**Background**

We sell toys online, under our own brand, to families with children from three years. We need a wheeled warrior toy robot: a humanoid figure with sword and shield that drives about the floor on its own while its upper body turns. It has no remote control. It travels as a single parcel, and most returns of such toys come from breakage on the way or from a toy that stops working after rough handling.

**Goals**

- Drives on hard indoor floors at 0.15 to 0.3 m/s, and gets away from walls and furniture without help.
- The upper body turns on and on, at 15 to 25 rpm, while the toy drives. A child may hold or twist it without harm.
- Lights in the head and in both side wheels, and music, all started by one switch.
- Each arm swings at least 80° forwards and backwards and spreads at least 20°. The head turns at least 40° each way. All stay as set.
- Either hand holds an accessory of up to 10 g, which a child can pull out and put back.

**Constraints**

- 200,000 a year.
- 220 mm tall. Without accessories and with its arms down, it fits a space 150 mm wide and 115 mm deep.
- At most 450 g with batteries.
- Household batteries giving 4.5 V; about 1.4 W in play, for 5 hours a set.
- Stands on a 10° slope, facing any way.
- Still works after five drops from 0.85 m onto a hard floor.
- The batteries can be reached only with a tool, and the fastener stays with the toy.
- EN 71, EN 62115 and ASTM F963.

## Design

## What the floor and the child ask

At 4.5 V, 1.4 W is 0.3 A for motor, lamps and sound together. An AA alkaline cell gives about 1.8 Ah at that drain, so 6 h; an AAA gives about 0.8 Ah, or 2.7 h. Three AA cells it is, at 69 g.

I budget 335 g for the whole toy. The pieces as drawn come to about 381 g. A drop from 0.85 m then brings 0.381 × 9.81 × 0.85 = 3.2 J.

## Getting away from a wall

| Choice | Taken | Rejected, and why |
|---|---|---|
| Travel | One motor drives two small wheels on a free turntable | A motor for each 75 mm side wheel: a second motor and gear train, and it needs bump switches |
| Turning the body | Same motor, through a slipping clutch | Own motor: 24 g more, and its idle current on top |
| Current to the head | Two slip rings | A plain lead: 19 turns a minute twist it off. A button cell in the head: a swallowing hazard |

The drive shaft stands upright on the turntable's axis. Its foot pinion drives a crown gear on the wheel axle. When the wheels are blocked, the pinion carries the turntable round instead, until the wheels point to a free way.

The turntable lies 21.2 mm ahead of the waist axis and two tail rollers 22.4 mm behind it, so the toy follows its turntable nose first. With the centre of mass over the waist, the drive wheels carry 22.4 / 43.6 = 51% of what these supports share.

The side wheels only roll along. If their axles were fixed, a small error in height would lift the drive wheels. The axles therefore float in upright slots, 0.4 mm down and 0.6 mm up. A 5 mm steel ball under the nose clears the floor by 0.3 to 0.4 mm and catches the toy when it tips forward.

## One motor for wheels and waist

A 130 motor gives 0.6 mN·m at 2,900 rpm.

- Wheels: 35/10 × 36/16 × 18/10 = 14.2 to 1, so 205 rpm. On 20 mm tyres that is 0.21 m/s.
- Waist: 35/10 × 36/16 × 46/10 × 42/10 = 152 to 1, so 19 rpm.

| Axis | Needs (estimate) | Gets |
|---|---|---|
| Drive wheels | 3 mN·m | 0.6 × 14.2 × 0.7 = 6 mN·m rated |
| Waist | 9 mN·m | up to 38 mN·m, where the clutch slips |

Both at once ask the motor for about 0.4 of its 0.6 mN·m. The gears have module 0.5, and 0.6 at the waist and crown stages. Nylon and acetal alternate along the train, so that no gear runs on its own material.

## A body that a child may hold

A stalled motor (3.3 mN·m) could put 3.3 × 152 = 500 mN·m on the waist gear, which is 40 N at its 12.6 mm pitch radius. So a spring clamps this gear between a flange and a keyed disc. Compressed from 11.8 to 7.3 mm it gives 11 N, and 11 N × 2 faces × 0.28 × 6.1 mm = 38 mN·m. The teeth then see 3 N, and the toy drives on, though more slowly, while the body is held.

Above the clutch, a coupling with two flats drives the ring carrier. This is screwed to the spindle, an open journal 37.2 mm across in a 37.5 mm bore of the deck. The hip rests on the deck's bearing ring. The carrier lies 0.2 mm under the deck and keeps the figure from lifting out. The open middle lets the visor's lead through.

## Arms and head that stay as set

A 10 g accessory, its centre about 70 mm from the shoulder, asks 0.01 × 9.81 × 70 = 6.9 mN·m; with the arm itself I allow 15. Greased rubber rings of 2 mm cord, squeezed endwise, give the friction. In the shoulders their room is 1.6 mm. I estimate a hold of 190 mN·m in the swing, 75 in the spread and 150 at the neck, all to be tested. Ratchets would hold harder, but only in steps. Moulded stops end each range.

The hands are C-shaped grips with ribs for a 4.5 mm peg. Sword and shield share this size, and the shield's peg also fits a socket in either forearm.

## Pieces, materials and processes

At 200,000 a year, moulds pay for nearly every piece. The figure's shells are mostly 1.2 mm thick, drafted, and split front from back, so that bosses and pins lie along the pull.

| Pieces | Material | Process |
|---|---|---|
| Chassis, base top, deck, shells, side wheels, accessories, battery door, ball plug, ring carrier, turntable cover | ABS: tough, glossy, takes tapping screws | injection moulding |
| Visor, window inserts | PC, clear and tough | injection moulding |
| Gear case and lid, drive and waist gears, foot pinion, spindle, rollers | acetal | injection moulding |
| First, second and crown gears, clutch pieces, coupling, turntable | PA6, running on acetal or steel | injection moulding |
| Drive wheels; tyres | PP; TPE, for grip | injection moulding |
| Drive shaft, drive axle, stub axles | C10C steel | cold heading, rolled knurls |
| Slip rings; wipers; cell contacts | brass; phosphor bronze; spring steel | stamping |
| Clutch spring | spring steel | coiled |
| Main board, lamp boards | FR4 | etched and soldered |

Bought: motor with pinion, 28 mm speaker, slide switch, fuse, connectors, gear and roller pins, clips, rubber rings, nose ball, LEDs, cable tie, nylon washer, cells, two M2 motor screws, and 46 tapping screws of 2.3 mm in three lengths.

## Leads that cannot be swapped

From the plus contact the current passes a resettable fuse (holds 0.5 A) and the switch to the main board. A second fuse there trips when the motor stalls. Supply, motor and speaker each have a different plug. The three lamps share one type and pin-out, so swapping them does no harm. The visor's current crosses the waist through bronze wipers that press up on two brass rings, then runs up through spindle, waist and neck to a cable tie in the helmet.

## Assembly and service

1. Nose ball, rollers, contacts, switch, speaker and boards go into the chassis, then the side wheels with their clips.
2. The gearbox is closed as a unit and set on three spigots of the chassis. Radial slots in its flange keep the turntable centred.
3. The head is built first, so that its lead can be threaded down through the collar and laid in the open halves of waist and hip. Arms, chest back and hip follow.
4. The figure goes through the deck, the ring carrier is screwed on from below, and four screws close the base.
5. Cells and door go in; sword and shield are pushed in last.

Four base screws open the toy for repair. The door's screw is held by a nylon washer.

## Check against the brief

- **Size:** met; 220 mm tall, 133 mm of 150 over the forearms, 101 mm of 115 deep.
- **Mass:** met at about 381 g of 450, though 14% over my own budget.
- **Power and run time:** 0.3 A × 4.5 V = 1.4 W; 5 h to be tested.
- **Speed and waist:** 0.21 m/s (asked: 0.15 to 0.3) and 19 rpm (15 to 25) by calculation; to be tested on worn cells. At 1 V a cell, 3600 × 3 / 4.5 less 470 under load leaves 1,930 rpm: 0.14 m/s and 13 rpm, both too slow. The waist already falls below 15 rpm at about 1.15 V a cell. If the cells sag that far in 5 h, the main board needs a step-up supply, also for the 3 V LEDs.
- **Getting away from walls:** to be tested. The clearance under the nose is so small that carpets and door sills will stop the toy. If the buyer counts sills as hard floor (still to be asked), the nose and the turntable's cover, only 2 mm up, must be raised.
- **Held body:** limited to 38 mN·m. With the wheels this asks about 0.7 mN·m of the motor, above its rated 0.6, so a long hold may trip its fuse. That and the wear of the dry clutch faces are to be tested. The spring must be weaker: half its force still gives 19 mN·m for the 9 needed, and asks about 0.5 of the motor.
- **Lights, music, one switch:** to be tested; the main board is drawn without its small parts. A sound-and-flash chip on it is to run the lamps and the speaker. This switch is also the only stop.
- **Arm swing:** met by calculation, 90° each way for the 80° asked. On the way back the sword's tip passes the side wheel, which reaches 66 mm out from the middle. The inner edge of a straight blade's tip would run only 52 mm out and meet it. The blade therefore leans 18° outward ahead of its guard. With its flat rolled 28° in the hand, the tip runs 52 + 78 × tan 18° × cos 28° = 74 mm out. The blade comes closest to the wheel 57 mm ahead of the hand: there it sweeps at most 85 mm from the shoulder, and the wheel's dome begins at 88 mm. The guard sweeps 64 mm, and the base begins at 67 mm. Turned over on its round peg, the sword does the same in the left hand. Turned only part of the way, it can still meet the wheel; how a child copes with that is to be tested. Peg and hands need a key that sets the angle, which they don't have yet.
- **Spread and head:** met, 25° for 20° and 45° for 40°.
- **Holding a pose, accessories:** to be tested; the rubber rings may relax with age, and their room must then shrink.
- **Slope:** with the centre of mass taken as 75 mm up, 10° moves the weight line by 75 × tan 10° = 13 mm. The supports lie 21 mm ahead and 22 mm behind. To be tested, also sideways, where the side wheels catch it 45 mm out, and for rolling away, since no wheel has a brake. The weight then pulls with 6.5 mN·m at the drive wheels, against about 3 for rolling; unless the idle motor holds the rest, the drive needs a brake.
- **Drops and standards:** to be tested, with sound level and a stalled motor's heat for EN 71, EN 62115 and ASTM F963. The neck's 1.6 mm wall has to be worked out for the 3.2 J, and the parcel's packing isn't in the model yet. Sword and shield can travel beside the figure, where they load no joint.
- **Battery access:** met, by one captive screw.

design.py (build123d, millimetres) builds the pieces and their assembly, and ends with product, the parts list, where each made piece names the folder of its shop programs. Part 1 of 4:

FILE: design.py
"""Wheeled warrior toy robot: bump-and-go base, turning upper body, posable arms and head."""

import math
from collections import namedtuple
from functools import cache

from build123d import *


S = "smooth"  # marks a point that a curve runs through; all other points are corners
WALL = 1.2  # shells
RIB = 1
GAP = 0.15  # between neighbouring mouldings
DRAFT = 1  # degrees
RIB_DRAFT = 0.6
SKIN_DRAFT = 3  # of curved skins at the seam
SHUT_DRAFT = 4  # of the edges of windows, where the mould's halves shut on each other
INSIDE_R = WALL / 2  # in the inside corners between walls
UNDER = -1  # a half shell's skin starts this far behind its seam
TIGHT = 0.04  # interference of gears and wheels on their knurled shafts, on the diameter
PIN_TIGHT, ROLLER_PIN_TIGHT = 0.06, 0.02  # of plain steel pins in acetal, and of knurled ones in ABS
GRIP_TIGHT = 0.08  # of the pegs of sword and shield
PLAY, SHELL_PLAY, GEAR_PLAY = 0.2, 0.3, 0.15  # of running fits, on the diameter: in general, between the shells, and where teeth must keep their depth
CORD, CORD_ROOM, NECK_CORD_ROOM = 2, 1.6, 1.75  # greased rubber rings, squeezed endwise, hold arms and head as they are set
RAMP = (0.65, 1.5)  # across, along: the lead-in of the ribs that squeeze them

# Axes: the floor is z = 0, the waist axis x = y = 0
WHEEL_Z, TREAD_X = 37.5, 44.5
HIP_Z, WAIST_Z, SHOULDER_Z, HEAD_Z = 68.5, 112, 152.5, 196
SHOULDER_X = 35.5
SWING, SPREAD, NECK_TURN = 90, 25, 45  # ranges

# Tapping screws 2.3 and their bosses
SCREW_D, SCREW_HEAD_D, SCREW_HEAD_H = 2.3, 4.4, 1.9
LONG_SCREW, MID_SCREW, SHORT_SCREW = 10, 8, 6
KEEPER = (1.8, 4.5, 0.5)  # bore, outside, thickness of the washer that keeps the screw in the battery door
PILOT_D, CLEAR_D, BOSS_D, WELL_D, WELL_WALL = 1.84, 2.5, 4.6, 4.9, 1
SEAT_T = 1.5  # under a screw's head
SPIGOT_D, SPIGOT_L = 3.8, 1  # on bosses that locate what they hold
PIN_D, PIN_L, PIN_BOSS_D = 2.2, 3, 4.4
LUG_T, LUG_W, WAIST_LUG_W = 1.4, 7, 12  # flat lugs that lie in a seam

# Half shells are drawn as seen from the front: X across, Y up from the link's datum, Z out of the seam.
# Head, from HEAD_Z
HELMET = [(0, 22.8, S), (6, 21.8, S), (10.6, 19, S), (13.6, 14.6, S), (15.7, 9.5, S), (17.4, 4.5, S), (17.6, -1, S), (16.8, -7, S), (15.6, -13.5, S), (13.7, -18.3, S), (10.1, -22.4, S), (5.4, -26, S), (0, -27.3, S)]
HELMET_DEPTH, HELMET_FULL = 18.5, 2.5
FACE = [(0, 27, S), (11, 23, S), (15.2, 14, S), (15.9, 7, S), (15.5, 0, S), (14.1, -7, S), (12, -15, S), (9.4, -20.1, S), (5.2, -23.4, S), (0, -24.3, S)]
CREST = [(0, 30), (10.3, 30), (10.1, 17, S), (9.7, 9.5, S), (8.3, 4.6, S), (4.7, 2.3, S), (0, 1.7, S)]
MUZZLE = [(0, -6.6), (7, -6), (12, -4.5), (11, -13.6, S), (8, -19.8, S), (3.7, -22.2, S), (0, -22.8, S)]
FACE_RISE, MUZZLE_RISE, CREST_RISE = 0.5, 0.9, 1.2
HORN, HORN_DEPTH = [(11.8, 19.8, S), (14, 18.7, S), (14.8, 15, S), (15.5, 9.4, S), (13.2, 8.6, S), (10.2, 12, S), (9.4, 17, S)], 4.6
VISOR = [(0, -3.6, S), (7, -3, S), (11, -1.4, S), (12.8, 1.1), (13.6, -0.8), (12.3, -6.6), (7, -8.9, S), (0, -9.7, S)]
VISOR_LIP, VISOR_LIP_Z, VISOR_Y = (-17, 17, -10.9, 2.4), 7, -6.3  # lip
EAR = [  # z and outline
    (0, [(16.7, 7.3), (17.7, 2, S), (17.15, -5, S), (15.85, -12.6, S), (14.4, -17.2), (15.7, -17), (18.6, -9, S), (21.2, 0.5, S), (21.2, 4.8, S), (18.6, 7.3)]),
    (4, [(17, 6.6), (17.8, 1.6, S), (17.25, -5, S), (16.1, -11.8, S), (14.9, -16), (16.05, -15.6), (18.45, -8.6, S), (20.7, 0.4, S), (20.7, 4.3, S), (18.6, 6.6)]),
    (6.6, [(17.7, 4.2), (17.9, 0.6, S), (17.4, -4.4, S), (16.7, -9, S), (16.1, -12.2), (17.1, -11.8), (18.45, -6.8, S), (19.5, -0.4, S), (19.5, 2.6, S), (19, 4.2)]),
]
EAR_TAB = [(17.4, -10), (18.8, 3), (16.05, 3), (15.65, 5.4), (13.2, 5.4), (12, -12.4), (14.35, -12.4), (14.8, -10)]  # a T in the seam
EAR_TAB_T = 3
HEAD_SCREW, HEAD_PIN = (0, 9), (9.5, 9)
NECK_R, NECK_SEAT_R, NECK_FLANGE_R, NECK_FLANGE_H, NECK_BORE_R = 9, 6, 8, 2.6, 4.4
NECK_SEAT_Z, NECK_SEAT_H = 177.4, 1.4
NECK_LUG_R, NECK_LUG_T, NECK_STOP_X, NECK_STOP_T = 10.4, 2.4, 4.6, 1.4
TIE_BUNDLE, TIE_STRAP, TIE_HEAD, TIE_Z = 5, (2.5, 1), (5, 4.7, 3.6), 7.5  # the cable tie in the helmet

# Chest and collar, from SHOULDER_Z
CHEST = [(0, 20.8, S), (13, 21, S), (25, 21.3, S), (35, 20.3, S), (42, 19, S), (45.4, 16.9, S), (46, 11, S), (44.6, 2, S), (40.5, -6, S), (35.5, -12, S), (32.6, -15.8, S), (27.6, -20, S), (25, -26, S), (22, -35, S), (13, -42, S), (0, -44, S)]
CHEST_DEPTH, CHEST_FULL = 19.3, 3
ARMHOLE = [(52, 9.6), (47, 8.6), (43.4, 7.3, S), (39.6, 4.5, S), (36.6, -0.2, S), (35.1, -6, S), (34.9, -12), (52, -19)]
CHEST_HEM = [(0, -23.3, S), (8.3, -24.2, S), (12.4, -26.6, S), (15, -30.4), (32, -27.4), (32, -52), (0, -52)]
BREAST = [(0, 30), (52, 30), (52, 4.4), (45, 5.4, S), (39, 4.4, S), (35.2, -0.4, S), (33.8, -6, S), (33.6, -11.4), (27, -14.6, S), (21.8, -17.6, S), (19.2, -23, S), (17, -36), (0, -36)]
BREAST_RISE, BREAST_BEVEL, BREAST_FOOT = 1.3, 2, 6  # under BREAST_FOOT the bevel turns into a plain step
GILLS, GILL_W, GILL_RISE = [(23.4, -21), (22.7, -22.9), (22.2, -24.8)], 1, 0.6  # their inner ends
COLLAR = [(0, 26), (18.2, 26), (17.1, 14, S), (16, 5.5, S), (14.1, -0.6, S), (10, -4.4, S), (0, -5.6, S)]
COLLAR_BEVEL = [(0, 26), (19.5, 26), (19.3, 14, S), (18.8, 4.5, S), (16.8, -3, S), (11.6, -9.2, S), (0, -11.4, S)]
COLLAR_BEVEL_Z = (18.6, 20.7)
COLLAR_SIDE = [(19.8, -4), (19.4, UNDER, S), (16.8, 7, S), (12.6, 13, S), (5, 17, S), (-2, 18, S), (-8, 17.8), (-8, -4)]  # y, z
BIB = [(0, 24), (9.2, 24), (9, 13, S), (7.8, 6.6, S), (4.8, 3.2, S), (0, 2.4, S)]
FIN, FIN_X, BIB_RISE = [(22.4, UNDER), (21.8, 5), (15, 12.6), (12, 11), (12, UNDER)], 15.2, 0.9
CHEST_SCREWS, COLLAR_PIN, CHEST_RIB = [(22.5, 13), (11, -15.5)], (9, 4), 0.8  # each side

# Waist, from WAIST_Z: y, half width, depth
WAIST = [(-13, 21.1, 15.4), (-4.2, 21.1, 15.4), (-3.3, 20.3, 15), (0.8, 20.1, 15), (3, 18.7, 14.6), (7, 18.8, 14.6), (8.5, 21, 15.2), (21, 21, 15.6)]
WAIST_ROOM = [(-13, 20.8, 15.2), (-5.5, 20.8, 15.2), (2, 18.6, 14.5), (8, 18.6, 14.5), (12, 20.8, 15.2), (21, 20.8, 15.4)]
WAIST_FULL, WAIST_ENDS = 2.5, (-12, 20)
BELLY = [(0, 19), (9.6, 19), (9.3, 12, S), (7.6, 7.2, S), (4, 4.8, S), (0, 4.2, S)]
WAIST_PLATE = [(0, 8.8), (13, 8.8), (9.5, 4.4), (17, 1.8), (17, 0.4), (0, 0.4)]  # bridges the groove
WAIST_PLATE_ROWS = [(0, 19.8, 14.8), (9, 20.6, 15.1)]
WIRE_WAY_R = 4.4  # a plug passes

# Hip, from HIP_Z: y, half width, depth
HIP = [(-2, 24.6, 24.2), (8, 25.2, 24.1), (17, 25, 23.4), (25, 23.7, 22.2), (31, 22.8, 20.9), (36, 21.9, 19.4), (43, 20.2, 17)]
HIP_FULL = 2.2
HIP_EDGE = [(0, 41.5, S), (8.4, 40.7, S), (13.6, 38, S), (16.1, 34), (29, 34), (29, 0), (0, 0)]
BUCKLE, BUCKLE_RISE = [(0, 46), (16.3, 46), (16.5, 28, S), (16.3, 14, S), (15, -4), (0, -4)], 0.9
BUCKLE_BROW = [[(0, 35.6), (6, 35.1), (12, 33.4), (17.5, 29.4)], [(0, 41.5), (6, 41.1), (12, 39.2), (17.5, 33.8)]]  # the bevel along its top: from, to
HIP_PAD, HIP_PAD_RISE = [(30, 24.5), (23.4, 22, S), (19.6, 17.5, S), (17.6, 9, S), (16.6, -4), (30, -4)], 0.8
HIP_SCREW, HIP_PIN, HIP_FLOOR_T, HIP_KEY = (12, 26.3), (18.5, 14), 2, (1.4, 20)  # key: width, radius

# Arm, from the middle of the shoulder ball
BALL_R, DISC_R, DISC_T, SOCKET_R = 11.3, 11.7, 2.4, 12.1  # DISC_T: each half
PIVOT_D, HUB_D, BALL_WALL = 5, 8.2, 1.5
PEG_KEY = (1.4, 5, 2.4)  # thickness, width, reach: keeps the two halves of a ball in line
PEG_R, PEG_BORE_R, PEG_SEAT, PEG_FLANGE_R, PEG_FLANGE_T = 4.5, 2.1, (-14.2, -12.8), 6.2, 2.6
PEG_LUG_R, PEG_LUG_T, PEG_STOP = 9, 3.5, (5.8, 8)  # PEG_LUG_T: each side of its middle
UPPER_ARM = [((-1.5, -8.5), (8, 3.5), 6.2), ((2.2, -11.4), (12.4, -0.4), 6.4), ((6.2, -14.6), (17.4, -6), 6.4), ((8.9, -19.5), (20.8, -14), 6.2), ((9.9, -24.6), (21.7, -23.6), 6)]  # inner edge, outer edge, depth
SLEEVE = [(-19, 7.9, 24.6, 8.3), (-23.2, 6.6, 25.2, 9.3), (-25, 5, 25.8, 10.4), (-28, 5.6, 26, 10.4), (-44, 6, 27, 10.2), (-59, 8, 27.4, 7.5)]  # y, x from, x to, depth
SLEEVE_EDGE = [(3, -20.5), (33, -20.5), (33, -57.2), (24.8, -57.4), (20.8, -51.6, S), (14.7, -47.6, S), (9.6, -47), (3, -45.2)]
ARM_PAD = [(26, -13.9, S), (28.6, -18.4, S), (30.5, -25.5, S), (31.2, -35, S), (30.6, -46, S), (28.8, -56.5, S), (26.6, -61, S), (24.6, -55, S), (22.4, -44, S), (21.4, -34, S), (21.8, -24, S), (23.4, -16.5, S)]
ARM_PAD_DEPTH = 9.3
ELBOW = [(-3.5, 10, 18.4, 6.6), (-10.5, 7, 22.9, 7.9), (-16, 7, 24.3, 8), (-22, 8, 24.2, 7.6)]
ELBOW_EDGE = [(18, -4.7), (26, -6.5), (26, -21.5), (13.8, -21.5), (12.9, -14)]
SCOOP, SCOOP_DEPTH = [(2, -24.6), (8, -26, S), (12.6, -31, S), (14.6, -39, S), (14.8, -50), (2, -50)], 0.7
FOREARM_ROOM = [(-19, 7.9, 25.3, 7.2), (-26, 6.5, 29.4, 9.1), (-44, 6.9, 30.2, 9.1), (-58, 8.7, 28, 7.2)]
KEEL, KEEL_R = [(24.3, -20, 8), (24.4, -28, 10.4), (24.6, -36, 10.8), (26.2, -54, 8.4)], 2.8  # a round bead keeps the wall under the groove between sleeve and pad
ARM_PIN, ARM_SCREW = (15.6, -26.5), (15.6, -35)
HAND_AT, HAND_R, HAND_BORE_R, HAND_DEPTH, HAND_SLOT, HAND_TURN = (14.9, -55.5), 9.4, 3.6, 6, 3.4, 40
HAND_RIBS, HAND_RIB_W, HAND_PIN_R, HAND_WALL = 7, (0.7, 1.3), 12.4, 1.3  # a rib's tip and root
HAND_PIN_D, HAND_LUG_W = 3, 6.8
GRIP_D, GRIP_CORE_D = 4.5, 2.6  # pegs of sword and shield
SHIELD_PEG_L, SHIELD_GRIP_Z = 11, -8  # the shield's peg reaches past the forearm into a hand, and is GRIP_D across where that grips it
SHIELD_Y, SOCKET_X, SOCKET_D = -30, 26.8, 7.6

# Shield, from its peg; sword, from the front of the hand
SHIELD = [(0, 30, S), (6, 30.6, S), (11.2, 32.4), (14, 34.8), (20.2, 26), (19.5, 18.5), (26, 15), (31, 4), (28, -9.5), (21.5, -13.5), (14, -45), (9.5, -48.5), (0, -48.5)]
SHIELD_SPINE = [(0, 14, S), (7.8, 17, S), (11, 25, S), (10.6, 39), (23, 39), (23, 30), (16.8, 16.4), (12.5, 14), (9, -29.5), (0, -39.5)]
SHIELD_WING = [(11, 11), (18, 13.5), (24.5, 12), (27.5, 5), (21, 3.5), (17, -5), (10, -7)]
SHIELD_DIMPLE = [(21.2, 10.6), (25, 6.4), (21.6, 5.8)]
SHIELD_FOOT = [(0, -42.5), (7, -42.5), (9.5, -51), (0, -51)]
SHIELD_CHEEK = [(33, -4), (19, -10.5), (10.8, -42), (20, -42)]
SHIELD_CURVE, SHIELD_CROWN, SHIELD_RIM, SHIELD_WALL, SHIELD_X = 260, (-17, 8), 3, 1.5, 66.6  # crown: y, z
SHIELD_RIB = [(-26, 7), (-3, 1.6), (3, 1.6), (12, 5.6)]  # y, z of its free edge
SWORD = [(6, -10.3), (84.6, -2.6), (84.8, -0.4), (70, 13), (46, 11.6), (49, 14.6), (27, 13), (24, 10.3), (6, 10.3)]  # length
SWORD_PLATES = [[(5.8, -9.2), (54, -4.6), (50, -0.6), (38, -1.4), (34, 2.4), (22, 1.2), (18, 5.8), (5.8, 5.8)], [(5.6, -8), (37, -5), (34, -2.8), (23, -3.6), (19, -0.6), (5.6, -0.6)]]
SWORD_BLOCK, SWORD_BLOCKS = [(0, 0), (4.6, 0.4), (7.4, 4.2), (2.2, 3.8)], [(9, -10.8), (19.4, -9.8), (29.8, -8.8)]  # along its back
SWORD_T, SWORD_STEP, SWORD_GUARD = 2, 0.38, (4.4, 6.8, 23, 5.6, 1.2)  # guard: from, to, width, thickness, bevel
SWORD_GRIP_L, SWORD_CRANK, SWORD_ROLL = 11.5, 5, 28
SWORD_LEAN = 18  # degrees that the blade leans outward from its guard, to swing down outside the wheel

# Base top and deck: rings from the front middle round the right side to the back
APRON_RIM = [(0, -50.4, 28.8), (18, -48.2, 29.2), (33, -42.6, 31.2), (41.6, -38.5, 38), (44.4, -37.2, 54), (47.9, -24.2, 70.2), (49, -7.1, 76.9), (49, 9.2, 76.5), (47.9, 24.5, 69.6), (44.4, 36.9, 53.7), (41.6, 39.6, 38), (33, 44.6, 31.2), (18, 49.2, 29.2), (0, 51, 28.8)]
APRON_CHAMFER = [(0, -50, 31.6), (17.5, -47.8, 32.4), (31.5, -42.6, 35.8), (38.2, -38.6, 44), (41.2, -34, 58.5), (43.8, -21.5, 73), (45.8, -6, 80.6), (46.2, 9, 82.4), (44.8, 24, 76), (41.4, 35.4, 60), (38.2, 40.6, 45), (31.5, 44.6, 36.5), (17.5, 48.9, 33), (0, 50.7, 32)]
APRON_BELLY = [(0, -48.2, 42), (14, -46.8, 42.4), (25.5, -43, 45), (31, -38.6, 52), (36.2, -31.6, 63.4), (40.2, -19, 75.4), (42.4, -5, 82.8), (43, 9, 84.2), (41.8, 23, 79.4), (37.4, 34, 68), (32.4, 40.4, 58), (25.5, 44.8, 52), (14, 48, 50), (0, 49.2, 49.5)]
APRON_BEVEL = [(0, -44.4, 51), (11, -43.6, 51.4), (20, -41, 53.4), (26, -36.6, 58.4), (32, -28.4, 66.6), (37, -16.5, 76.4), (39.4, -4, 83.6), (40, 9, 85), (38.8, 22, 81.4), (34, 32.4, 73.6), (28, 38.6, 68.4), (21, 42.6, 65), (11, 45, 63.4), (0, 45.8, 63)]
DECK_EDGE = [(0, -38.4, 58.7), (9.5, -37.6, 58.8), (17.6, -35.2, 59.6), (23.6, -31, 62.2), (28.8, -23.6, 68.2), (33.6, -13, 76.2), (36, -2.5, 82.6), (36.6, 8.5, 85), (35.2, 19.6, 82.6), (30.6, 28.6, 77.4), (24.8, 34.4, 73.8), (18.4, 38, 71.8), (9.6, 40.2, 70.8), (0, 40.8, 70.5)]
DECK_RIM = [(0, 69.8), (15, 69.9), (30, 70.2), (42, 71), (54, 73.6), (70, 79.2), (86, 84.4), (103, 86.4), (119, 85), (133, 82), (144, 79.6), (154, 78.2), (167, 77.4), (180, 77.2)]  # degrees from the front, z
DECK_RECESS = [(0, -32.7, S), (8, -31.9, S), (15.6, -29.6), (19.3, -23.4), (40, -22.2), (40, -10.5), (0, -10.5)]
DECK_RISE, DECK_STEP = 0.3, 0.6  # over its edge; depth of the recess
FENDER_PAD, FENDER_RISE = [(40.6, -1), (45.6, 0.4), (45.6, 16), (40.6, 16)], 0.8
HIP_WELL_R = 27.2

# Side wheel, from the inner face of its tread
TREAD_R, TREAD_W, TREAD_TEETH, TREAD_DEPTH = 37.5, 7, 72, 0.6
DOME = [(34.2, 7), (33.2, 9.8), (31.8, 12.5), (30, 14.9), (27.8, 16.8), (24.8, 18.4), (21.4, 19.6), (17, 20.5)]  # r, z
DOME_TOP, DOME_RIBS, DOME_RIB_H, DOME_WALL, INSERT_T = 21.4, 72, 0.6, 1.3, 1.1
WINDOWS, WINDOW, WINDOW_TURN = 6, [(20, -4.6), (28, -4.4), (34.5, -3.4), (34.5, 3.4), (28, 4.4), (20, 4.6)], 23
AXLE_D, AXLE_L, AXLE_FLOAT, WHEEL_HUB_D, AXLE_BOSS_D = 4, 19, (-0.4, 0.6), 7.2, 7.8  # the axles float, so that the drive wheels keep their load
AXLE_END_PLAY = 0.3
CLIP_D, CLIP_GROOVE_D, CLIP_T, CLIP_MOUTH, AXLE_TAIL = 7, 3.2, 0.6, 2.7, 1.2  # E-clip DIN 6799
CAMBER = 1.5  # the wheels lean in, within the end play of their axles

# Chassis: z, half width, y of the nose, the front corners, the tail and the rear corners
FLOOR_Z, SEAM_Z = 4, 28.5
CHASSIS = [(FLOOR_Z, 41, -47.9, -33.2, 49, 34.6), (SEAM_Z, 41.9, -48.4, -33.8, 49.3, 35.4), (SEAM_Z + 0.5, 41.92, -48.75, -34.2, 49.32, 35.42), (84, 42.5, -49.35, -34.8, 49.9, 36)]
CHASSIS_ROOM = [(FLOOR_Z + WALL, 39.8, -44.4, -30.4, 47.8, 34), (37, 40.75, -46.9, -32.9, 48.2, 34.8), (85, 41.27, -47.5, -33.5, 48.75, 35.35)]
SMILE = [(0, 29.4, S), (18, 29.9, S), (32, 32, S), (39.4, 37), (39.6, 90), (0, 90)]
CHEEK = [(-60, 0), (-60, 37), (-33.4, 37.2), (-32.6, 48, S), (-29.4, 60, S), (-19.5, 71.8, S), (-6, 79.4, S), (9, 81.2, S), (22.6, 75.2, S), (30.9, 62.6, S), (34.4, 49, S), (35, 37.2), (60, 37), (60, 0)]
BUMPER_BAND, BAND_STEP = [(0, 22.8), (18.4, 22.8), (21.6, 24.8), (47, 24.4), (47, -3), (0, -3)], 0.5
BUMPER_SCOOP, BUMPER_SCOOP_DEPTH = [(10.6, -3), (12, 8, S), (16, 15.4, S), (26.4, 20.4, S), (48, 22), (48, -3)], (2.3, 1.3)
SKID_X, SKID_W, SKID_Z, SKID_L = (24, 32.3), 3.6, 2.9, 9
NOSE_Y, NOSE_BALL_D, NOSE_BOSS_D, NOSE_Z = -42.8, 5, 8.4, 1.2
NOSE_LIFT, NOSE_SLEEVE_D, NOSE_ROOF_T = 0.4, 7, 2  # the ball clears a level floor and only catches the nose when the toy tips

# Inside the base
BASE_SCREWS = [((27, -32.5), 46), ((34.4, 33), 52)]  # each side: place, height of the post
DECK_SCREWS, DECK_LUG_Z, DECK_LUG_T, DECK_LUG_W = [(31.8, -13), (36.2, 35)], 72, 2.4, 6.4  # each side: radius, degrees behind the side
DECK_T, DECK_FLOOR_T, DECK_BEARING_W = 1.8, 1.9, 2.8
DECK_STUB_AT, DECK_STUB_D, DECK_STUB_Z = (0, -24.5), 2.4, 56.5  # takes the deck's gate, where its vestige touches nothing
ROLLER_AT, ROLLER_D, ROLLER_W, ROLLER_PLAY, ROLLER_PIN_L = (34.3, 22.4), 12, 3.4, 0.6, 10  # each side; they carry the tail and make it follow the turntable
CELL_D, CELL_L, CELL_PITCH = 14.3, 50.3, 14.6  # AA, IEC LR6
BAY_X, BAY_Y, BAY_TOP, BAY_WALL, BAY_CORNER = 27.7, 19.5, 21.5, 1.1, (2.1, 2.6)
DOOR_T, DOOR_RIM_H, DOOR_SWING = 1.6, 2.3, 18
DOOR_TAB_X, DOOR_TAB_W, DOOR_TAB_T, DOOR_TAB_L = 19.5, 10, 1.8, 5.3
DOOR_SCREW_Y, DOOR_EAR, DOOR_EAR_T = 45, [(0, 40), (8, 40), (8, 45), (5, 47.4), (0, 47.4)], 2
CONTACT_T, CONTACT_W, CONTACT_R, CONTACT_SCREW_X, CONTACT_Z = 0.3, 5, 1.2, 21.3, 27.6
CONTACT_LEAN, CONTACT_FLARE, CONTACT_TIP, CONTACT_FOOT, CONTACT_PRESS = 8, 30, 3, 3.2, 0.2
LEAF_FREE = 6  # degrees that contacts and wipers are bent further than they sit: 2.1 N on a cell (1.4 on the shortest), 0.25 N on a ring
FUSE_D, FUSE_T, FUSE_PITCH, FUSE_LEAD_D, FUSE_Z = 7.4, 2.6, 5.1, 0.5, 9  # a radial PTC; z: the middle of its disc
SWITCH_AT, SWITCH_Z, SWITCH_SCREWS, SWITCH_TRAVEL = (-31, -17), 11, 15, 3
SWITCH_BODY, SWITCH_LEVER = (5.7, 10.2, 5), (3, 8.4)
SPEAKER_D = 28  # outside diameter
SPEAKER_H = 5  # depth over all
SPEAKER_RIM = 2  # width of the gasket on the rim
SPEAKER_RIM_H = 0.6  # gasket thickness
SPEAKER_TRAY = 2.6  # basket depth, rim to floor
SPEAKER_FLOOR = 22  # diameter of the basket's floor
SPEAKER_CUP = 13.5  # magnet cup diameter
SPEAKER_VENT = 2.2  # vents in the floor
SPEAKER_AT = (-15.5, 21.5)  # y, z on the left cheek
GRILLE_D, GRILLE_PITCH = 2.8, 4.3
BOARD_T, MAIN_BOARD, MAIN_BOARD_AT, MAIN_BOARD_SCREW = 1.6, (36, 22), (0, 33, 29), (13.5, 6.5)
LAMP_BOARD, LAMP_SCREW_X, LAMP_AT, LAMP_X, LAMP_WAY_D = (20, 11), 6.5, (0, 64), 46.5, 7.6  # y, z on both cheeks, behind the middle of the windows; a plug passes through the way
LED_PITCH, WIRE_D, PAD_PITCH, LAMP_PAD_Y = 2.54, 1, 3.6, 3.6
SOCKETS = {"supply": (3.6, 7.7), "visor": (-4.2, 7.7), "motor": (12.6, -7.7), "right lamp": (4.2, -7.7), "left lamp": (-4.2, -7.7), "speaker": (-12.6, -7.7)}
Connector = namedtuple("Connector", "poles pitch body offset top pin_d hole_d")  # offset: of the socket's body from its pins; top: of the plug
LAMP_PLUG = Connector(2, 2, (5.9, 4.5, 6), 0.55, 8, 0.6, 0.75)  # JST PH; the three lamps have one pin-out, and may change places
OWN_PLUGS = {  # each of the other leads has a plug of its own
    "supply": Connector(2, 2.5, (7.5, 3.8, 6), 0.3, 8.1, 0.64, 1),  # JST EH
    "motor": Connector(3, 2, (7.9, 4.5, 6), 0.55, 8, 0.6, 0.75),  # JST PH, the middle pole empty
    "speaker": Connector(2, 1.5, (4.5, 3.5, 4.5), 0.45, 5.6, 0.5, 0.75),  # JST ZH
}

# Drive: 14.2 to 1 to the wheels, 152 to 1 to the waist
MODULE, COARSE, PRESSURE_ANGLE, SHIFT, ADDENDUM, BACKLASH = 0.5, 0.6, 20, 0.3, 1, 0.05  # COARSE: the module of the waist gear and the crown gear
MOTOR_TEETH, FIRST_TEETH, DRIVE_TEETH, SECOND_TEETH, WAIST_TEETH = 10, (35, 16), (36, 10), (46, 10), 42  # wheel, pinion
FOOT_TEETH, CROWN_TEETH = 10, 18
DRIVE_AT = (0, -21.2)  # the turntable's axis: it leads, and all that rolls freely trails behind it
FIRST_ANGLE, MOTOR_ANGLE, MOTOR_CAN_ANGLE = 165, 160, 121  # where these shafts lie from the one they drive; the can's long side
GEAR_W, GEAR_Z, GEAR_GAP, SHAFT_D, JOURNAL_D, DOWEL_L = 2, 26.7, 0.4, 2, 2.5, 12  # shafts step from JOURNAL_D to SHAFT_D
DRIVE_SHAFT_L, AXLE_COLLAR = 22.5, (3.2, 1)
MOTOR_D, MOTOR_FLATS, MOTOR_L, MOTOR_BOSS, MOTOR_SHAFT_L, MOTOR_SCREWS = 20.4, 15.4, 25.1, (6.15, 1.6), 11.8, 12.4  # size 130
PINION_Z, PINION_L = 27, 5
CASE_Z, CASE_WALL, CASE_EAR_T, LID_Z, LID_T = 22.6, 1.2, 1.4, 36, 1.2
CASE = [(13.7, 1.4), (9.7, 9.7, S), (0, 13.7, S), (-9.7, 9.7, S), (-13.7, 0), (-13.7, -4.6), (-27.6, -5.8), (-29.2, -9), (-26.6, -16.4), (-20.4, -24.4), (-15.6, -27.6), (-2.6, -31.4), (4, -30.8), (18, -22.6), (23.2, -14.6), (22.2, -5.4)]
CASE_FLANGE = [(23.2, 1.6), (10.6, 19), (3, 21.6), (-3, 21.6), (-11.6, 11.4), (-19.8, 0.8), (-29.2, -4), (-31.5, -9), (-28.6, -17.5), (-22.6, -25.2), (-20.6, -35.4), (-16.6, -37), (-2.6, -33.6), (22, -31.4), (24, -27), (25.5, -14)]
CASE_BACK_SCREW, CASE_FRONT_SCREWS = (0, 18.2), (21, (-17, 215))  # the front ones from the turntable's axis: radius, angles
LID_SCREWS, CASE_PINS = [(-16.5, -2.1), (12.3, -29)], [(20, 0.4), (-10.9, -32.4)]
CASE_FLANGE_R = 0.5  # under the flange, clear of the chassis' posts
SPIGOT_SLOT, CASE_CLEAR_D = 0.8, 2.9  # the spigots' travel in the case's slots; the lid's holes over them
CLUTCH_R, CLUTCH_T, WAIST_GEAR_W, WAIST_SHAFT_D, WAIST_FLATS, WAIST_TIP_D = 8.5, 1.4, 2.4, 5.6, 4.4, 3
SPRING_D, SPRING_WIRE, SPRING_L, SPRING_FREE, SPRING_COILS = 9, 0.8, 7.3, 11.8, 3
COUPLING_D, COUPLING_AF, COUPLING_Z, SOCKET_Z = 9, 7, (47.8, 50.8, 60.4), 54.6  # z: its floor, the journal's end, its top
JOURNAL_R, CARRIER_R, CARRIER_Z, CARRIER_T = 18.6, 21.2, 63.4, 2.5
CARRIER_SCREW_R, CARRIER_DOG, PEDESTAL_H = 16, (3, 1.4), 4  # dog: width, height
SPINDLE_R, SPINDLE_H, SPINDLE_WALL, SPINDLE_RELIEF_R = 22.4, 2.6, 1.4, 0.8  # its flange, the wall of its journal, and the round relief between them
RINGS, RING_T, RING_BEND_R, RING_TAB_R, RING_TAB = [(6.2, 9), (10.8, 13.6)], 0.3, 0.4, 9.9, (2, 5)
SCARF, SCARF_GAP = 6, 1.6  # degrees either way; the outer ring is open at a slant, which its wiper bridges
WIPER_T, WIPER_W, WIPER_R, WIPER_X, WIPER_Z, WIPER_RISE, WIPER_PRESS = 0.2, 1.6, 0.6, 14, 57.2, 32, 0.15
WIPER_TURN, WIPER_PIN_Y, WIPER_PIN_D = 25, 5.5, 1.6  # a pin beside the screw keeps each wiper on its ring
TURNTABLE_R, TURNTABLE_Z, TURNTABLE_GAP, COVER_Z, COVER_SCREW_Y = 16.3, 21.9, 0.8, 3.5, 11
PIVOT_TUBE_D, PIVOT_PLAY, SLEEVE_D, SLEEVE_Z = 5.3, 0.12, 8, (18, 26.4)  # the case's sleeve reaches down into a cup of the turntable
DRIVE_WHEEL_D, DRIVE_WHEEL_W, DRIVE_WHEEL_X, AXLE_WALL_X, DRIVE_END_PLAY = 20, 3.6, 7.3, (5.6, 7), 0.13
TYRE_T, TYRE_STRETCH, TYRE_BEAD = 2, 0.5, (0.5, 0.6)  # bead: height, half width
CROWN_R, CROWN_BACK_X, CROWN_HUB_D = (5.2, 6.3), 5.05, 4.4
CROWN_TOOTH = [(4, 0.62, 0.95), (3.25, 0.38, 0.58), (2.9, 0.3, 0.32), (2.6, 0.25, 0.11)]  # from root to tip: x, half its width at each radius
FOOT_PINION_Z, FOOT_PINION_L, BLISTER_Z = 13, 3.6, 2


# ---------------------------------------------------------------- shaping tools

def both(half):
    """An outline and its mirror image about X = 0."""
    return [*half, *[(-p[0], *p[1:]) for p in half[::-1] if p[0]]]


def flipped(outline):
    return [(-p[0], *p[1:]) for p in outline]


def rect(x0, x1, y0, y1):
    return [(x0, y0), (x1, y0), (x1, y1), (x0, y1)]


def polar(r, angle, centre=(0, 0)):
    return centre[0] + r * math.cos(math.radians(angle)), centre[1] + r * math.sin(math.radians(angle))


def lean(height, angle=DRAFT):
    return height * math.tan(math.radians(angle))


def shifted(outline, inset):
    """An outline moved inward."""
    spots = [Vector(p[0], p[1]) for p in outline]
    hand = math.copysign(1, sum(a.cross(b).Z for a, b in zip(spots, spots[1:] + spots[:1])))
    normals = [Vector(0, 0, hand).cross(b - a).normalized() for a, b in zip(spots, spots[1:] + spots[:1])]
    moved = [spot + (m + n) * (inset / (1 + m.dot(n))) for spot, m, n in zip(spots, normals[-1:] + normals, normals)]
    return [(spot.X, spot.Y, *p[2:]) for spot, p in zip(moved, outline)]


def loop(spots, like):
    """A closed wire through spots, with the corners and the spacing of the outline like."""
    spots, count = [Vector(p) for p in spots], len(like)
    corners = [k for k, p in enumerate(like) if S not in p]
    edges = []
    for a, b in zip(corners or [0], [*corners[1:], corners[0] + count] if corners else [count]):
        run, steps = [spots[k % count] for k in range(a, b + 1)], [0]
        for k in range(a, b):
            steps.append(steps[-1] + math.dist(like[k % count][:2], like[(k + 1) % count][:2]))
        ways = None if corners else [(run[1] - run[-2]) / (steps[1] + steps[-1] - steps[-2])] * 2
        edges.append(Edge.make_line(*run) if len(run) == 2 else Edge.make_spline(run, ways, parameters=steps, scale=False))
    return Wire(edges)


def flat(outline, z=0, inset=0):
    return loop([(p[0], p[1], z) for p in shifted(outline, inset)], outline)


def prism(outline, z0, z1, inset=0, draft=DRAFT):
    """An outline drawn from z0 to z1; it narrows toward z1."""
    return Solid.make_loft([flat(outline, z0, inset), flat(outline, z1, inset + lean(abs(z1 - z0), draft))], ruled=True)


def post(at, d, z0, z1, draft=RIB_DRAFT):
    """A round post or hole, d across at its tip z1 and wider at its root z0."""
    plane, high = Plane((*at, z0), z_dir=(0, 0, z1 - z0)), abs(z1 - z0)
    return Solid.make_cone(d / 2 + lean(high, draft), d / 2, high, plane) if draft else Solid.make_cylinder(d / 2, high, plane)


def rod(start, end, d):
    return Solid.make_cylinder(d / 2, math.dist(start, end), Plane(start, z_dir=Vector(end) - Vector(start)))


def turned(profile, axis=Axis.Z):
    """A profile of (radius, place along the axis) revolved."""
    out = Vector(0, 0, -1) if axis.direction.Z == 0 else Vector(1, 0, 0)
    return Solid.revolve(Face(loop([axis.position + out * p[0] + axis.direction * p[1] for p in profile], profile)), 360, axis)


def globe(centre, r, pole=(0, 1, 0)):
    return Solid.make_sphere(r, Plane(centre, x_dir=(0, 0, -1), z_dir=pole))


def quadrant(width, depth, full, count):
    """Evenly spaced (share of the width, z) on a quarter superellipse that leans in at the seam."""
    high = depth - UNDER
    fine = [(math.cos(t) ** (2 / full), math.sin(t) ** (2 / full)) for t in (k * math.pi / 800 for k in range(400))] + [(0, 1)]
    fine = [(s * (1 - lean(high, SKIN_DRAFT) * h / width), UNDER + high * h) for s, h in fine]
    run = [0]
    for (s, z), (t, w) in zip(fine, fine[1:]):
        run.append(run[-1] + math.hypot((t - s) * width, w - z))
    spots = []
    for k in range(count):
        i = max(j for j, length in enumerate(run) if length <= run[-1] * k / count)
        f = (run[-1] * k / count - run[i]) / (run[i + 1] - run[i])
        spots.append(tuple(a + (b - a) * f for a, b in zip(fine[i], fine[i + 1])))
    return spots + fine[-1:]


def pillow(outline, depth, full, inset=0, centre=(0, 0)):
    """Half a cushion on an outline. full: 2 is elliptic, 4 nearly square."""
    edge, (x, y) = shifted(outline, inset), centre
    width = sum(math.dist(p[:2], centre) for p in edge) / len(edge)
    rings = [loop([(x + (p[0] - x) * s, y + (p[1] - y) * s, z) for p in edge], outline) for s, z in quadrant(width, depth - inset, full, 11)[:-1]]
    return Solid.make_loft(rings)


def limb(rows, full, inset=0, ruled=False):
    """Half a limb through arches. A row is (one edge, the other edge, depth)."""
    arches = []
    for a, b, depth in rows:
        middle, across = (Vector(a) + Vector(b)) / 2, (Vector(b) - Vector(a)).normalized()
        width = math.dist(a, b) / 2 - inset
        side = quadrant(width, depth - inset, full, 6)
        spots = [middle + across * (s * width) + Vector(0, 0, z) for s, z in side + [(-s, z) for s, z in side[-2::-1]]]
        step = (spots[1] - spots[0]).length
        ways = [(across * -lean(1, SKIN_DRAFT) + Vector(0, 0, way)) * step for way in (1, -1)]
        arches.append(Wire([Edge.make_spline(spots, ways, parameters=list(range(13)), scale=False), Edge.make_line(spots[-1], spots[0])]))
    return Solid.make_loft(arches, ruled)


def level(rows):
    """Rows of (y, half width, depth) or (y, x from, x to, depth) as rows for limb()."""
    return [((r[1] if len(r) == 4 else -r[1], r[0]), (r[-2], r[0]), r[-1]) for r in rows]


def height(skin, x, y):
    hits = skin.find_intersection_points(Axis((x, y, -5), (0, 0, 1)))
    return max((spot.Z for spot, _ in hits), default=0)


def bevelled(skin, outline, rise, bevel, lowest=0):
    """A column on an outline whose side crosses the skin as a bevel: it bounds a raised or sunk panel."""
    counts = [math.ceil(edge.length / 4) for edge in flat(outline).edges()]

    def spots(inset):
        edges = flat(outline, 0, inset).edges()
        return [(*tuple(edge @ (k / count))[:2], *[S][:k > 0 or edge.is_closed]) for edge, count in zip(edges, counts) for k in range(count)]

    fine = spots(0)
    foot = [Vector(p[0], p[1], max(height(skin, p[0], p[1]), lowest)) for p in fine]
    brow = [Vector(p[0], p[1], max(height(skin, p[0], p[1]), lowest) + rise) for p in spots(bevel)]
    outer, inner = [a + (a - b) * 0.6 for a, b in zip(foot, brow)], [b + (b - a) * 0.6 for a, b in zip(foot, brow)]
    first, last = ((-25, 70) if rise > 0 else (70, -25))
    rings = [[(p[0], p[1], first) for p in spots(-0.6 * bevel - 0.8)], outer, inner, [(p[0], p[1], last) for p in spots(1.6 * bevel + 0.8)]]
    return Solid.make_loft([loop(ring, fine) for ring in rings], ruled=True)


def panel(skin, outline, rise, bevel, lowest=0):
    """A raised panel on skin(inset)."""
    return skin(-rise) & bevelled(skin(0), outline, rise, bevel, lowest)


def ring(half):
    spots = both(half)
    return loop(spots, [(*polar(10, 360 * k / len(spots)), S) for k in range(len(spots))])


def hoop(bands):
    """The solid inside a closed chain of lofted bands; each band is a list of rings."""
    faces = [face for band in bands for face in Shell.make_loft([ring(r) for r in band], ruled=len(band) == 2).faces()]
    solid = Solid(Shell(faces))
    return solid if solid.volume > 0 else Solid(solid.wrapped.Reversed())


def over(*halves):
    """All that lies over the band between two arches, each given from its middle outward."""
    arches = [Edge.make_spline(flipped(half[:0:-1]) + half, parameters=list(range(2 * len(half) - 1))) for half in halves]
    return Solid.extrude(Face.make_surface_from_curves(*arches), (0, 0, 10))


def sunk(rings, depth):
    """Rings, listed from the outside in, moved under their surface."""
    out = []
    for i, half in enumerate(rings):
        spots = [Vector(p) for p in both(half)]
        ways = [(Vector(b) - Vector(a)).normalized() for near in zip(rings[max(i - 1, 0):i + 1], rings[max(i - 1, 0) + 1:i + 2]) for a, b in zip(*near)]
        moved = []
        for k in range(len(half)):
            normals = [(spots[k + 1] - spots[k - 1]).cross(way).normalized() for way in ways[k::len(half)]]
            spot = spots[k] - (normals[0] + normals[-1]) * (depth / (1 + normals[0].dot(normals[-1])))
            moved.append((spot.X if half[k][0] else 0, spot.Y, spot.Z))
        out.append(moved)
    return out


def pair(*spots):
    return [(side * x, y) for x, y in spots for side in (1, -1)]


def cut(*tools):
    """A tool is a solid, or a pattern of them in a list."""
    for tool in tools:
        add(tool, mode=Mode.SUBTRACT)


def hole(at, d, z0, z1):
    """A cored hole, d across at its mouth z0."""
    return post(at, d - 2 * lean(abs(z1 - z0), RIB_DRAFT), z0, z1)


def pin(at, z0, z1, d=PIN_D):
    way, root = math.copysign(0.3, z1 - z0), d / 2 + lean(abs(z1 - z0), RIB_DRAFT)
    return turned([(0, z0), (root, z0), (d / 2, z1 - way), (d / 2 - 0.25, z1), (0, z1)]).moved(Pos(*at))


def blade(x0, x1, y0, y1, z0, root=26):
    """A rib that has these sizes at its free edge z0."""
    return prism(rect(x0, x1, y0, y1), z0, root, draft=-RIB_DRAFT)


def ramped(edge, outline):
    """A rib on an outline that thins to edge at the seam, so that it squeezes a rubber ring as it goes in."""
    return Solid.make_loft([flat(edge, -0.5, lean(RAMP[1] + 0.5, RIB_DRAFT)), flat(outline, RAMP[1]), flat(outline, 26, -lean(26 - RAMP[1], RIB_DRAFT))], ruled=True)


def funnel(at, d, z0, z1, lead=0.5):
    """A straight seat with a lead-in at its mouth z0."""
    way = math.copysign(1, z1 - z0)
    return turned([(0, z0 - way * 0.1), (d / 2 + lead + 0.1, z0 - way * 0.1), (d / 2, z0 + way * lead), (d / 2, z1), (0, z1)]).moved(Pos(*at))


def fitted(outline, z0, z1, inset=0):
    """An outline drawn from z0 to z1 with the least draft."""
    return prism(outline, z0, z1, inset, RIB_DRAFT)


def edges_at(shape, z):
    """The edges that lie in a level plane."""
    return ShapeList(edge for edge in shape.edges() if all(abs((edge @ share).Z - z) < 0.001 for share in (0, 0.4, 1)))


def rounded(solid, z, radius=INSIDE_R):
    """A solid with the edges of its end at z rounded."""
    return solid.fillet(radius, edges_at(solid, z))


def corner_at(shape, spot):
    """The edge that passes nearest to a spot."""
    return shape.edges().sort_by_distance(spot)[0]


def roots(face):
    """Where walls and bosses stand on a face, within its outline."""
    return [edge for wire in face.inner_wires() for edge in wire.edges()]


def footed(solid, z, radius=INSIDE_R):
    """A wall or boss with a fillet round its root at z, where it leaves the wall that its end is sunk in."""
    box = solid.bounding_box()
    end = min(box.min.Z, box.max.Z, key=lambda level: abs(level - z))
    sole = prism(rect(box.min.X - 2, box.max.X + 2, box.min.Y - 2, box.max.Y + 2), z, 2 * end - z, draft=0)
    whole = (solid + sole).solid()
    root = roots(whole.faces().filter_by(Plane.XY).filter_by_position(Axis.Z, z - 0.001, z + 0.001)[0])
    return (whole.fillet(radius, root) - sole).solid()


# ---------------------------------------------------------------- skins

@cache
def helmet_skin(inset=0):
    return pillow(both(HELMET), HELMET_DEPTH, HELMET_FULL, inset)


@cache
def chest_skin(inset=0):
    return pillow(both(CHEST), CHEST_DEPTH, CHEST_FULL, inset, (0, 3))


def chest_trims(inset=0):
    return [prism(outline, 25, -2, -inset - lean(27, RIB_DRAFT), RIB_DRAFT) for outline in (ARMHOLE, flipped(ARMHOLE), both(CHEST_HEM))]


@cache
def waist_skin(inset=0):
    return limb(level(WAIST if inset < 0.5 else WAIST_ROOM), WAIST_FULL, inset, ruled=True)


@cache
def hip_skin(inset=0):
    return limb(level(HIP), HIP_FULL, inset)


@cache
def collar_skin(inset=0):
    return prism(COLLAR_SIDE, -22, 22, inset, 0).moved(Plane.YZ.location)


@cache
def upper_arm_skin(inset=0):
    return limb(UPPER_ARM, 2.2, inset)


@cache
def sleeve_skin(inset=0):
    return limb(level(SLEEVE), 2.9, inset, ruled=True)


@cache
def arm_pad():
    return pillow(ARM_PAD, ARM_PAD_DEPTH, 2.6, centre=(26, -34))


@cache
def forearm_room(inset):
    keel = Solid.make_loft([Wire.make_circle(KEEL_R + inset, Plane(at, x_dir=(0, 0, 1), z_dir=(0, 1, 0))) for at in KEEL])
    return (limb(level(FOREARM_ROOM), 2.5, inset) & prism(SLEEVE_EDGE, -2, 14, inset)) - post(HAND_AT, 2 * (HAND_R + inset), 14, -2) - keel


# ---------------------------------------------------------------- bosses that the half shells share

def bore_top(skin, at, d=PIN_D):
    return min(height(skin(WALL), *polar(d / 2 + 0.1, angle, at)) for angle in (0, 90, 180, 270)) - 0.2


def screw_boss(skin, at, z0=0):
    """A boss in a front half that a screw cuts into."""
    add(post(at, BOSS_D, 26, z0) & skin(WALL / 2))
    cut(hole(at, PILOT_D, z0 - 0.1, bore_top(skin, at)))


def well_bore(at, z0=0):
    return post(at, WELL_D, 26, z0 + SEAT_T)


def well_foot(skin, at, z0):
    """A fillet round a well's root, on the slope of the wall."""
    r = WELL_D / 2 + WELL_WALL
    east, north, west, south = (height(skin(WALL), *polar(r, angle, at)) for angle in range(0, 360, 90))
    z = (east + north + west + south) / 4
    root, run = r + lean(z - z0, RIB_DRAFT), 1.5 * INSIDE_R
    ring = turned([(root - 0.1, -run), (root + 0.25, -0.25, S), (root + run, 0.1), (root + run, 0.3), (root - 0.1, 0.3)])
    return ring.transform_geometry(Matrix([[1, 0, 0, at[0]], [0, 1, 0, at[1]], [(east - west) / (2 * r), (north - south) / (2 * r), 1, z]]))


def screw_well(skin, at, z0=0, deeper=0):
    """A well in a rear half that a screw's head sits in."""
    add(post(at, WELL_D + 2 * WELL_WALL, 26, z0) & skin(WALL / 2))
    cut(well_bore(at, z0 + deeper), post(at, CLEAR_D, z0 - 1, z0 + deeper + 2 * SEAT_T, 0))


def pin_socket(skin, at, z0=0, d=PIN_D):
    add(post(at, PIN_BOSS_D - PIN_D + d, 26, z0) & skin(WALL / 2))
    cut(hole(at, d + 0.16, z0 - 0.1, bore_top(skin, at, d)))


def pin_boss(skin, at, z0=0, d=PIN_D):
    add(post(at, max(PIN_BOSS_D - 0.8, d + 0.8), 26, z0) & skin(WALL / 2))
    add(pin(at, z0 + 0.5, -z0 - PIN_L, d))


# ---------------------------------------------------------------- head

NECK_SEAT_Y = NECK_SEAT_Z - HEAD_Z
VISOR_LEGS = pair((LAMP_SCREW_X, VISOR_Y))


def helmet_notches():
    """Openings in the seam: for the neck and for the ears' tabs."""
    tabs = [prism(rect(side * 14, side * 22, EAR_TAB[0][1], EAR_TAB[1][1]), -2, EAR_TAB_T / 2 + 0.05, -GAP) for side in (1, -1)]
    return [rod((0, -32, 0), (0, NECK_SEAT_Y - 0.5, 0), 2 * (NECK_R + GAP)), *tabs]


def visor_window(inset=0):
    return prism(both(VISOR), 7, 22, inset - 0.15)


@cache
def helmet_shell(face):
    stop_z = NECK_STOP_X * math.tan(math.radians(NECK_TURN)) + NECK_LUG_T / math.cos(math.radians(NECK_TURN))
    with BuildPart() as shell:
        add(helmet_skin())
        if face:
            add(panel(helmet_skin, both(FACE), FACE_RISE, 0.6))
            add(panel(helmet_skin, both(MUZZLE), MUZZLE_RISE, 0.6))
        add(panel(helmet_skin, both(CREST), CREST_RISE, 1.3))
        for side, outline in ((1, HORN), (-1, flipped(HORN))):
            add(pillow(outline, HORN_DEPTH, 2.2, centre=(side * 12.2, 15)))
        cut(helmet_skin(WALL))
        edge, seat = (rect(-20, 20, NECK_SEAT_Y + ramp, NECK_SEAT_Y + NECK_SEAT_H - 0.08) for ramp in (RAMP[0], 0))
        add(ramped(edge, seat) & helmet_skin(WALL / 2 - 0.2))  # the neck's bearing
        fillet([corner_at(shell, (1, y, height(helmet_skin(WALL), 1, y))) for y in (NECK_SEAT_Y - 0.1, NECK_SEAT_Y + NECK_SEAT_H)], INSIDE_R)
        for side in (1, -1):  # the neck's stops
            add(blade(side * (NECK_STOP_X - NECK_STOP_T), side * NECK_STOP_X, NECK_SEAT_Y + 0.6, NECK_SEAT_Y + NECK_SEAT_H + NECK_FLANGE_H, stop_z) & helmet_skin(WALL / 2))
        split(bisect_by=Plane.XY)
        cut(*helmet_notches(), rod((0, -25, 0), (0, -12, 0), 2 * NECK_SEAT_R + SHELL_PLAY))
    return shell.part


def make_helmet_front():
    with BuildPart() as helmet:
        add(helmet_shell(True))
        cut(visor_window())
        screw_boss(helmet_skin, HEAD_SCREW)
        for at in pair(HEAD_PIN):
            pin_boss(helmet_skin, at)
    return helmet.part


def make_helmet_rear():
    with BuildPart() as helmet:
        add(helmet_shell(False))
        screw_well(helmet_skin, HEAD_SCREW)
        for at in pair(HEAD_PIN):
            pin_socket(helmet_skin, at)
        for at in VISOR_LEGS:  # carry the lamp board and the visor
            pin_boss(helmet_skin, at)
    return helmet.part

def make_visor():
    with BuildPart() as visor:
        add(helmet_skin(WALL + 0.05) & prism(rect(*VISOR_LIP), VISOR_LIP_Z, 22))  # lip behind the face
        add(helmet_skin(-0.1) & visor_window(0.12))
        cut(helmet_skin(WALL + 1.3))
        for at in VISOR_LEGS:
            add(post(at, PIN_BOSS_D + 0.2, 26, BOARD_T) & helmet_skin(WALL + 0.7))
            cut(hole(at, PIN_D + 0.16, BOARD_T - 0.1, 13))
    return visor.part


def make_ear():
    """Pulled front to back, parted in the middle."""
    with BuildPart() as ear:
        add(Solid.make_loft([flat(outline, z) for z, outline in EAR]))
        add(prism(EAR_TAB, 0, EAR_TAB_T / 2))
        mirror(about=Plane.XY)
    return ear.part


# ---------------------------------------------------------------- chest, collar, waist and hip

BALL_ATS = pair((SHOULDER_X, 0))
CHEST_BOSSES = pair(*CHEST_SCREWS)
WAIST_IN_CHEST, WAIST_IN_HIP = Pos(0, WAIST_Z - SHOULDER_Z), Pos(0, WAIST_Z - HIP_Z)


@cache
def waist_way(y0, y1, depth):
    """The room that chest and hip leave round the waist, between two of its rows."""
    return limb(level([(y, 21.1, depth) for y in (y0, y1)]), WAIST_FULL, -GAP, ruled=True)


@cache
def chest_body(inset):
    return chest_skin(inset).cut(*chest_trims(inset))


@cache
def breast_room(inset):
    """The hollow behind the breast plate, which keeps the wall even."""
    plate = chest_skin(inset - BREAST_RISE) & prism(both(BREAST), -2, 24, BREAST_BEVEL + inset - 0.8)
    return plate.cut(*chest_trims(inset + 0.2), prism(both(COLLAR_BEVEL), -2, 26, 0.4 - inset, -DRAFT))


def breast_skin(inset=0):
    return chest_skin(inset - BREAST_RISE)


def chest_notches():
    return [*(globe((*at, 0), SOCKET_R, (1, 0, 0)) for at in BALL_ATS), waist_way(5, 21, 16).moved(WAIST_IN_CHEST), collar_wire_way()]


def collar_way(inset=0):
    return prism(both(COLLAR), -2, 26, inset - 0.3)


def collar_bevel(inset=0):
    """The dished band round the collar."""
    low, high = (z - inset for z in COLLAR_BEVEL_Z)
    inner, outer = both(COLLAR), both(COLLAR_BEVEL)
    rings = [[(p[0] + (q[0] - p[0]) * f, p[1] + (q[1] - p[1]) * f, low + (high - low) * f) for p, q in zip(inner, outer)] for f in (-0.4, 2)]
    return Solid.make_loft([loop(spots, inner) for spots in rings], ruled=True)


def chest_room():
    """Leaves a wall round the collar."""
    room = (chest_body(WALL) - prism(both(COLLAR), -2, 26, -0.3 - RIB, -RIB_DRAFT)).solid()
    y = COLLAR[-1][1] - RIB
    return room.fillet(INSIDE_R, [corner_at(room, (0, y, height(chest_skin(WALL), 0, y)))])


@cache
def chest_shell():
    ribs = [blade(x - CHEST_RIB / 2, x + CHEST_RIB / 2, y, 0, LUG_T + 0.4) for x, y in pair(CHEST_SCREWS[1])]  # brace the waist's bosses on the wall round the collar
    with BuildPart() as shell:
        add(chest_skin())
        add(panel(chest_skin, both(BREAST), BREAST_RISE, BREAST_BEVEL, BREAST_FOOT))
        add([chest_skin(-GILL_RISE) & prism(rect(x, math.copysign(31, x), y - GILL_W / 2, y + GILL_W / 2), 14, -2, draft=-RIB_DRAFT) for x, y in pair(*GILLS)])
        cut(*chest_trims(), chest_room().cut(*ribs))
        cut(breast_room(WALL).cut(*ribs))
        for side in (1, -1):  # the shoulder pegs' bearings
            x0, x1 = (side * (SHOULDER_X + x) for x in PEG_SEAT)
            edge, seat = (rect(x0 + side * 0.02, x1 - side * ramp, -9, CHEST_SCREWS[0][1] - 1.5) for ramp in (RAMP[0], 0))
            add(ramped(edge, seat) & breast_skin(WALL / 2))
        split(bisect_by=Plane.XY)
        cut(*chest_notches(), collar_way(), rod((-30, 0, 0), (30, 0, 0), 2 * PEG_R + SHELL_PLAY))
        cut(*(prism(rect(side * 15, side * 27.6, CHEST_SCREWS[0][1] - 4, CHEST_SCREWS[0][1] + 4), -1, LUG_T + 0.001) for side in (1, -1)))
    return shell.part


def make_chest_front():
    tip = -LUG_T - SPIGOT_L + 0.1
    with BuildPart() as chest:
        add(chest_shell())
        cut(collar_bevel())
        for at in CHEST_BOSSES:  # the spigots line up collar, waist and chest back
            add(post(at, BOSS_D + 0.2, 26, LUG_T) & breast_skin(WALL / 2))
            add(pin(at, LUG_T + 0.5, tip, SPIGOT_D))
            cut(hole(at, PILOT_D + 0.04, tip - 0.1, bore_top(breast_skin, at) - 1.4))
    return chest.part


def make_chest_back():
    with BuildPart() as chest:
        add(chest_shell())
        for x, y in pair(CHEST_SCREWS[0]):  # ties these wells to the wall round the collar
            add(blade(math.copysign(17.9, x), x, y - 2.4, y + 2.4, LUG_T + 0.2) & breast_skin(WALL / 2 + 0.1))
        for at in CHEST_BOSSES:
            screw_well(breast_skin, at, LUG_T, SPIGOT_L)
            cut(funnel(at, SPIGOT_D + 0.14, LUG_T, LUG_T + SPIGOT_L, 0.3))
        for at in pair(CHEST_SCREWS[1]):
            add(well_foot(breast_skin, at, LUG_T))
        for side in (1, -1):  # stops for the shoulders' swing
            for up in (1, -1):
                x0, x1 = (side * (SHOULDER_X + PEG_SEAT[0] + x) for x in (-PEG_FLANGE_T, 0.6))
                add(blade(x0, x1, up * PEG_STOP[0], up * PEG_STOP[1], PEG_LUG_T) & breast_skin(WALL / 2))
    return chest.part


def lug(at, root, width=LUG_W, bore=CLEAR_D):
    """A flat lug in the seam from root out to a screw's hole."""
    way = (Vector(at) - Vector(root)).normalized()
    across, end = Vector(-way.Y, way.X) * (width / 2), Vector(at) + way * (bore / 2 + 1.95)
    corners = [Vector(root) - across, end - across, end + across, Vector(root) + across]
    add(prism([(p.X, p.Y) for p in corners], 0, LUG_T))
    cut(post(at, bore, -1, LUG_T + 1, 0))


@cache
def collar_body(inset):
    return collar_skin(inset) & collar_way(inset + GAP)


def neck(inset=0):
    y = NECK_SEAT_Z - NECK_CORD_ROOM - SHOULDER_Z
    if inset:
        return turned([(0, 8), (NECK_R - inset, 8.2), (NECK_R - inset, y - inset - 0.1), (NECK_BORE_R, y - inset), (NECK_BORE_R, y + 9), (0, y + 9.1)], Axis.Y)
    seat = y + NECK_CORD_ROOM + NECK_SEAT_H
    top = seat + NECK_FLANGE_H
    return turned([(0, 9), (NECK_R, 9.2), (NECK_R, y - 0.4), (NECK_R - 0.3, y - 0.04), (NECK_SEAT_R, y), (NECK_SEAT_R, seat), (NECK_FLANGE_R, seat + 0.1), (NECK_FLANGE_R, top - 0.2), (0, top)], Axis.Y)


def collar_room():
    room = collar_body(WALL).solid()
    return room.fillet(INSIDE_R, room.edges().sort_by(Axis.Z)[-1:])


def neck_room():
    room = neck(WALL)
    return room.fillet(INSIDE_R, room.edges().filter_by(GeomType.CIRCLE).group_by(SortBy.RADIUS)[-1].sort_by(Axis.Y)[-1:])


def make_collar_half():
    y = NECK_SEAT_Z - SHOULDER_Z + NECK_SEAT_H
    with BuildPart() as collar:
        add(collar_body(0))
        add(panel(collar_skin, both(BIB), BIB_RISE, 0.7))
        for side in (1, -1):
            fin = prism(FIN, side * (FIN_X + 4), side * FIN_X, draft=0).moved(Plane.YZ.location)
            add(fin & collar_way(GAP + 0.03) & prism(rect(side * FIN_X, side * 25, 0, 27), -2, 22, draft=DRAFT))
        add(neck())
        split(bisect_by=Plane.XY)
        add(prism(rect(-NECK_LUG_R, NECK_LUG_R, y + 0.2, y + NECK_FLANGE_H - 0.25), 0, NECK_LUG_T))  # meets the helmet's stops
        for x, y in pair(CHEST_SCREWS[0]):
            lug((x, y), (math.copysign(15.8, x), y), bore=SPIGOT_D + PLAY)
        cut(collar_room(), neck_room(), collar_wire_way())
        for feature, at in zip((pin_boss, pin_socket), pair(COLLAR_PIN)):
            feature(collar_skin, at)
    return collar.part


def collar_wire_way():
    return rod((0, -9, 0), (0, 0, 0), 2 * WIRE_WAY_R)


@cache
def waist_body(inset):
    return waist_skin(inset) & prism(rect(-30, 30, *WAIST_ENDS), -2, 20, inset)
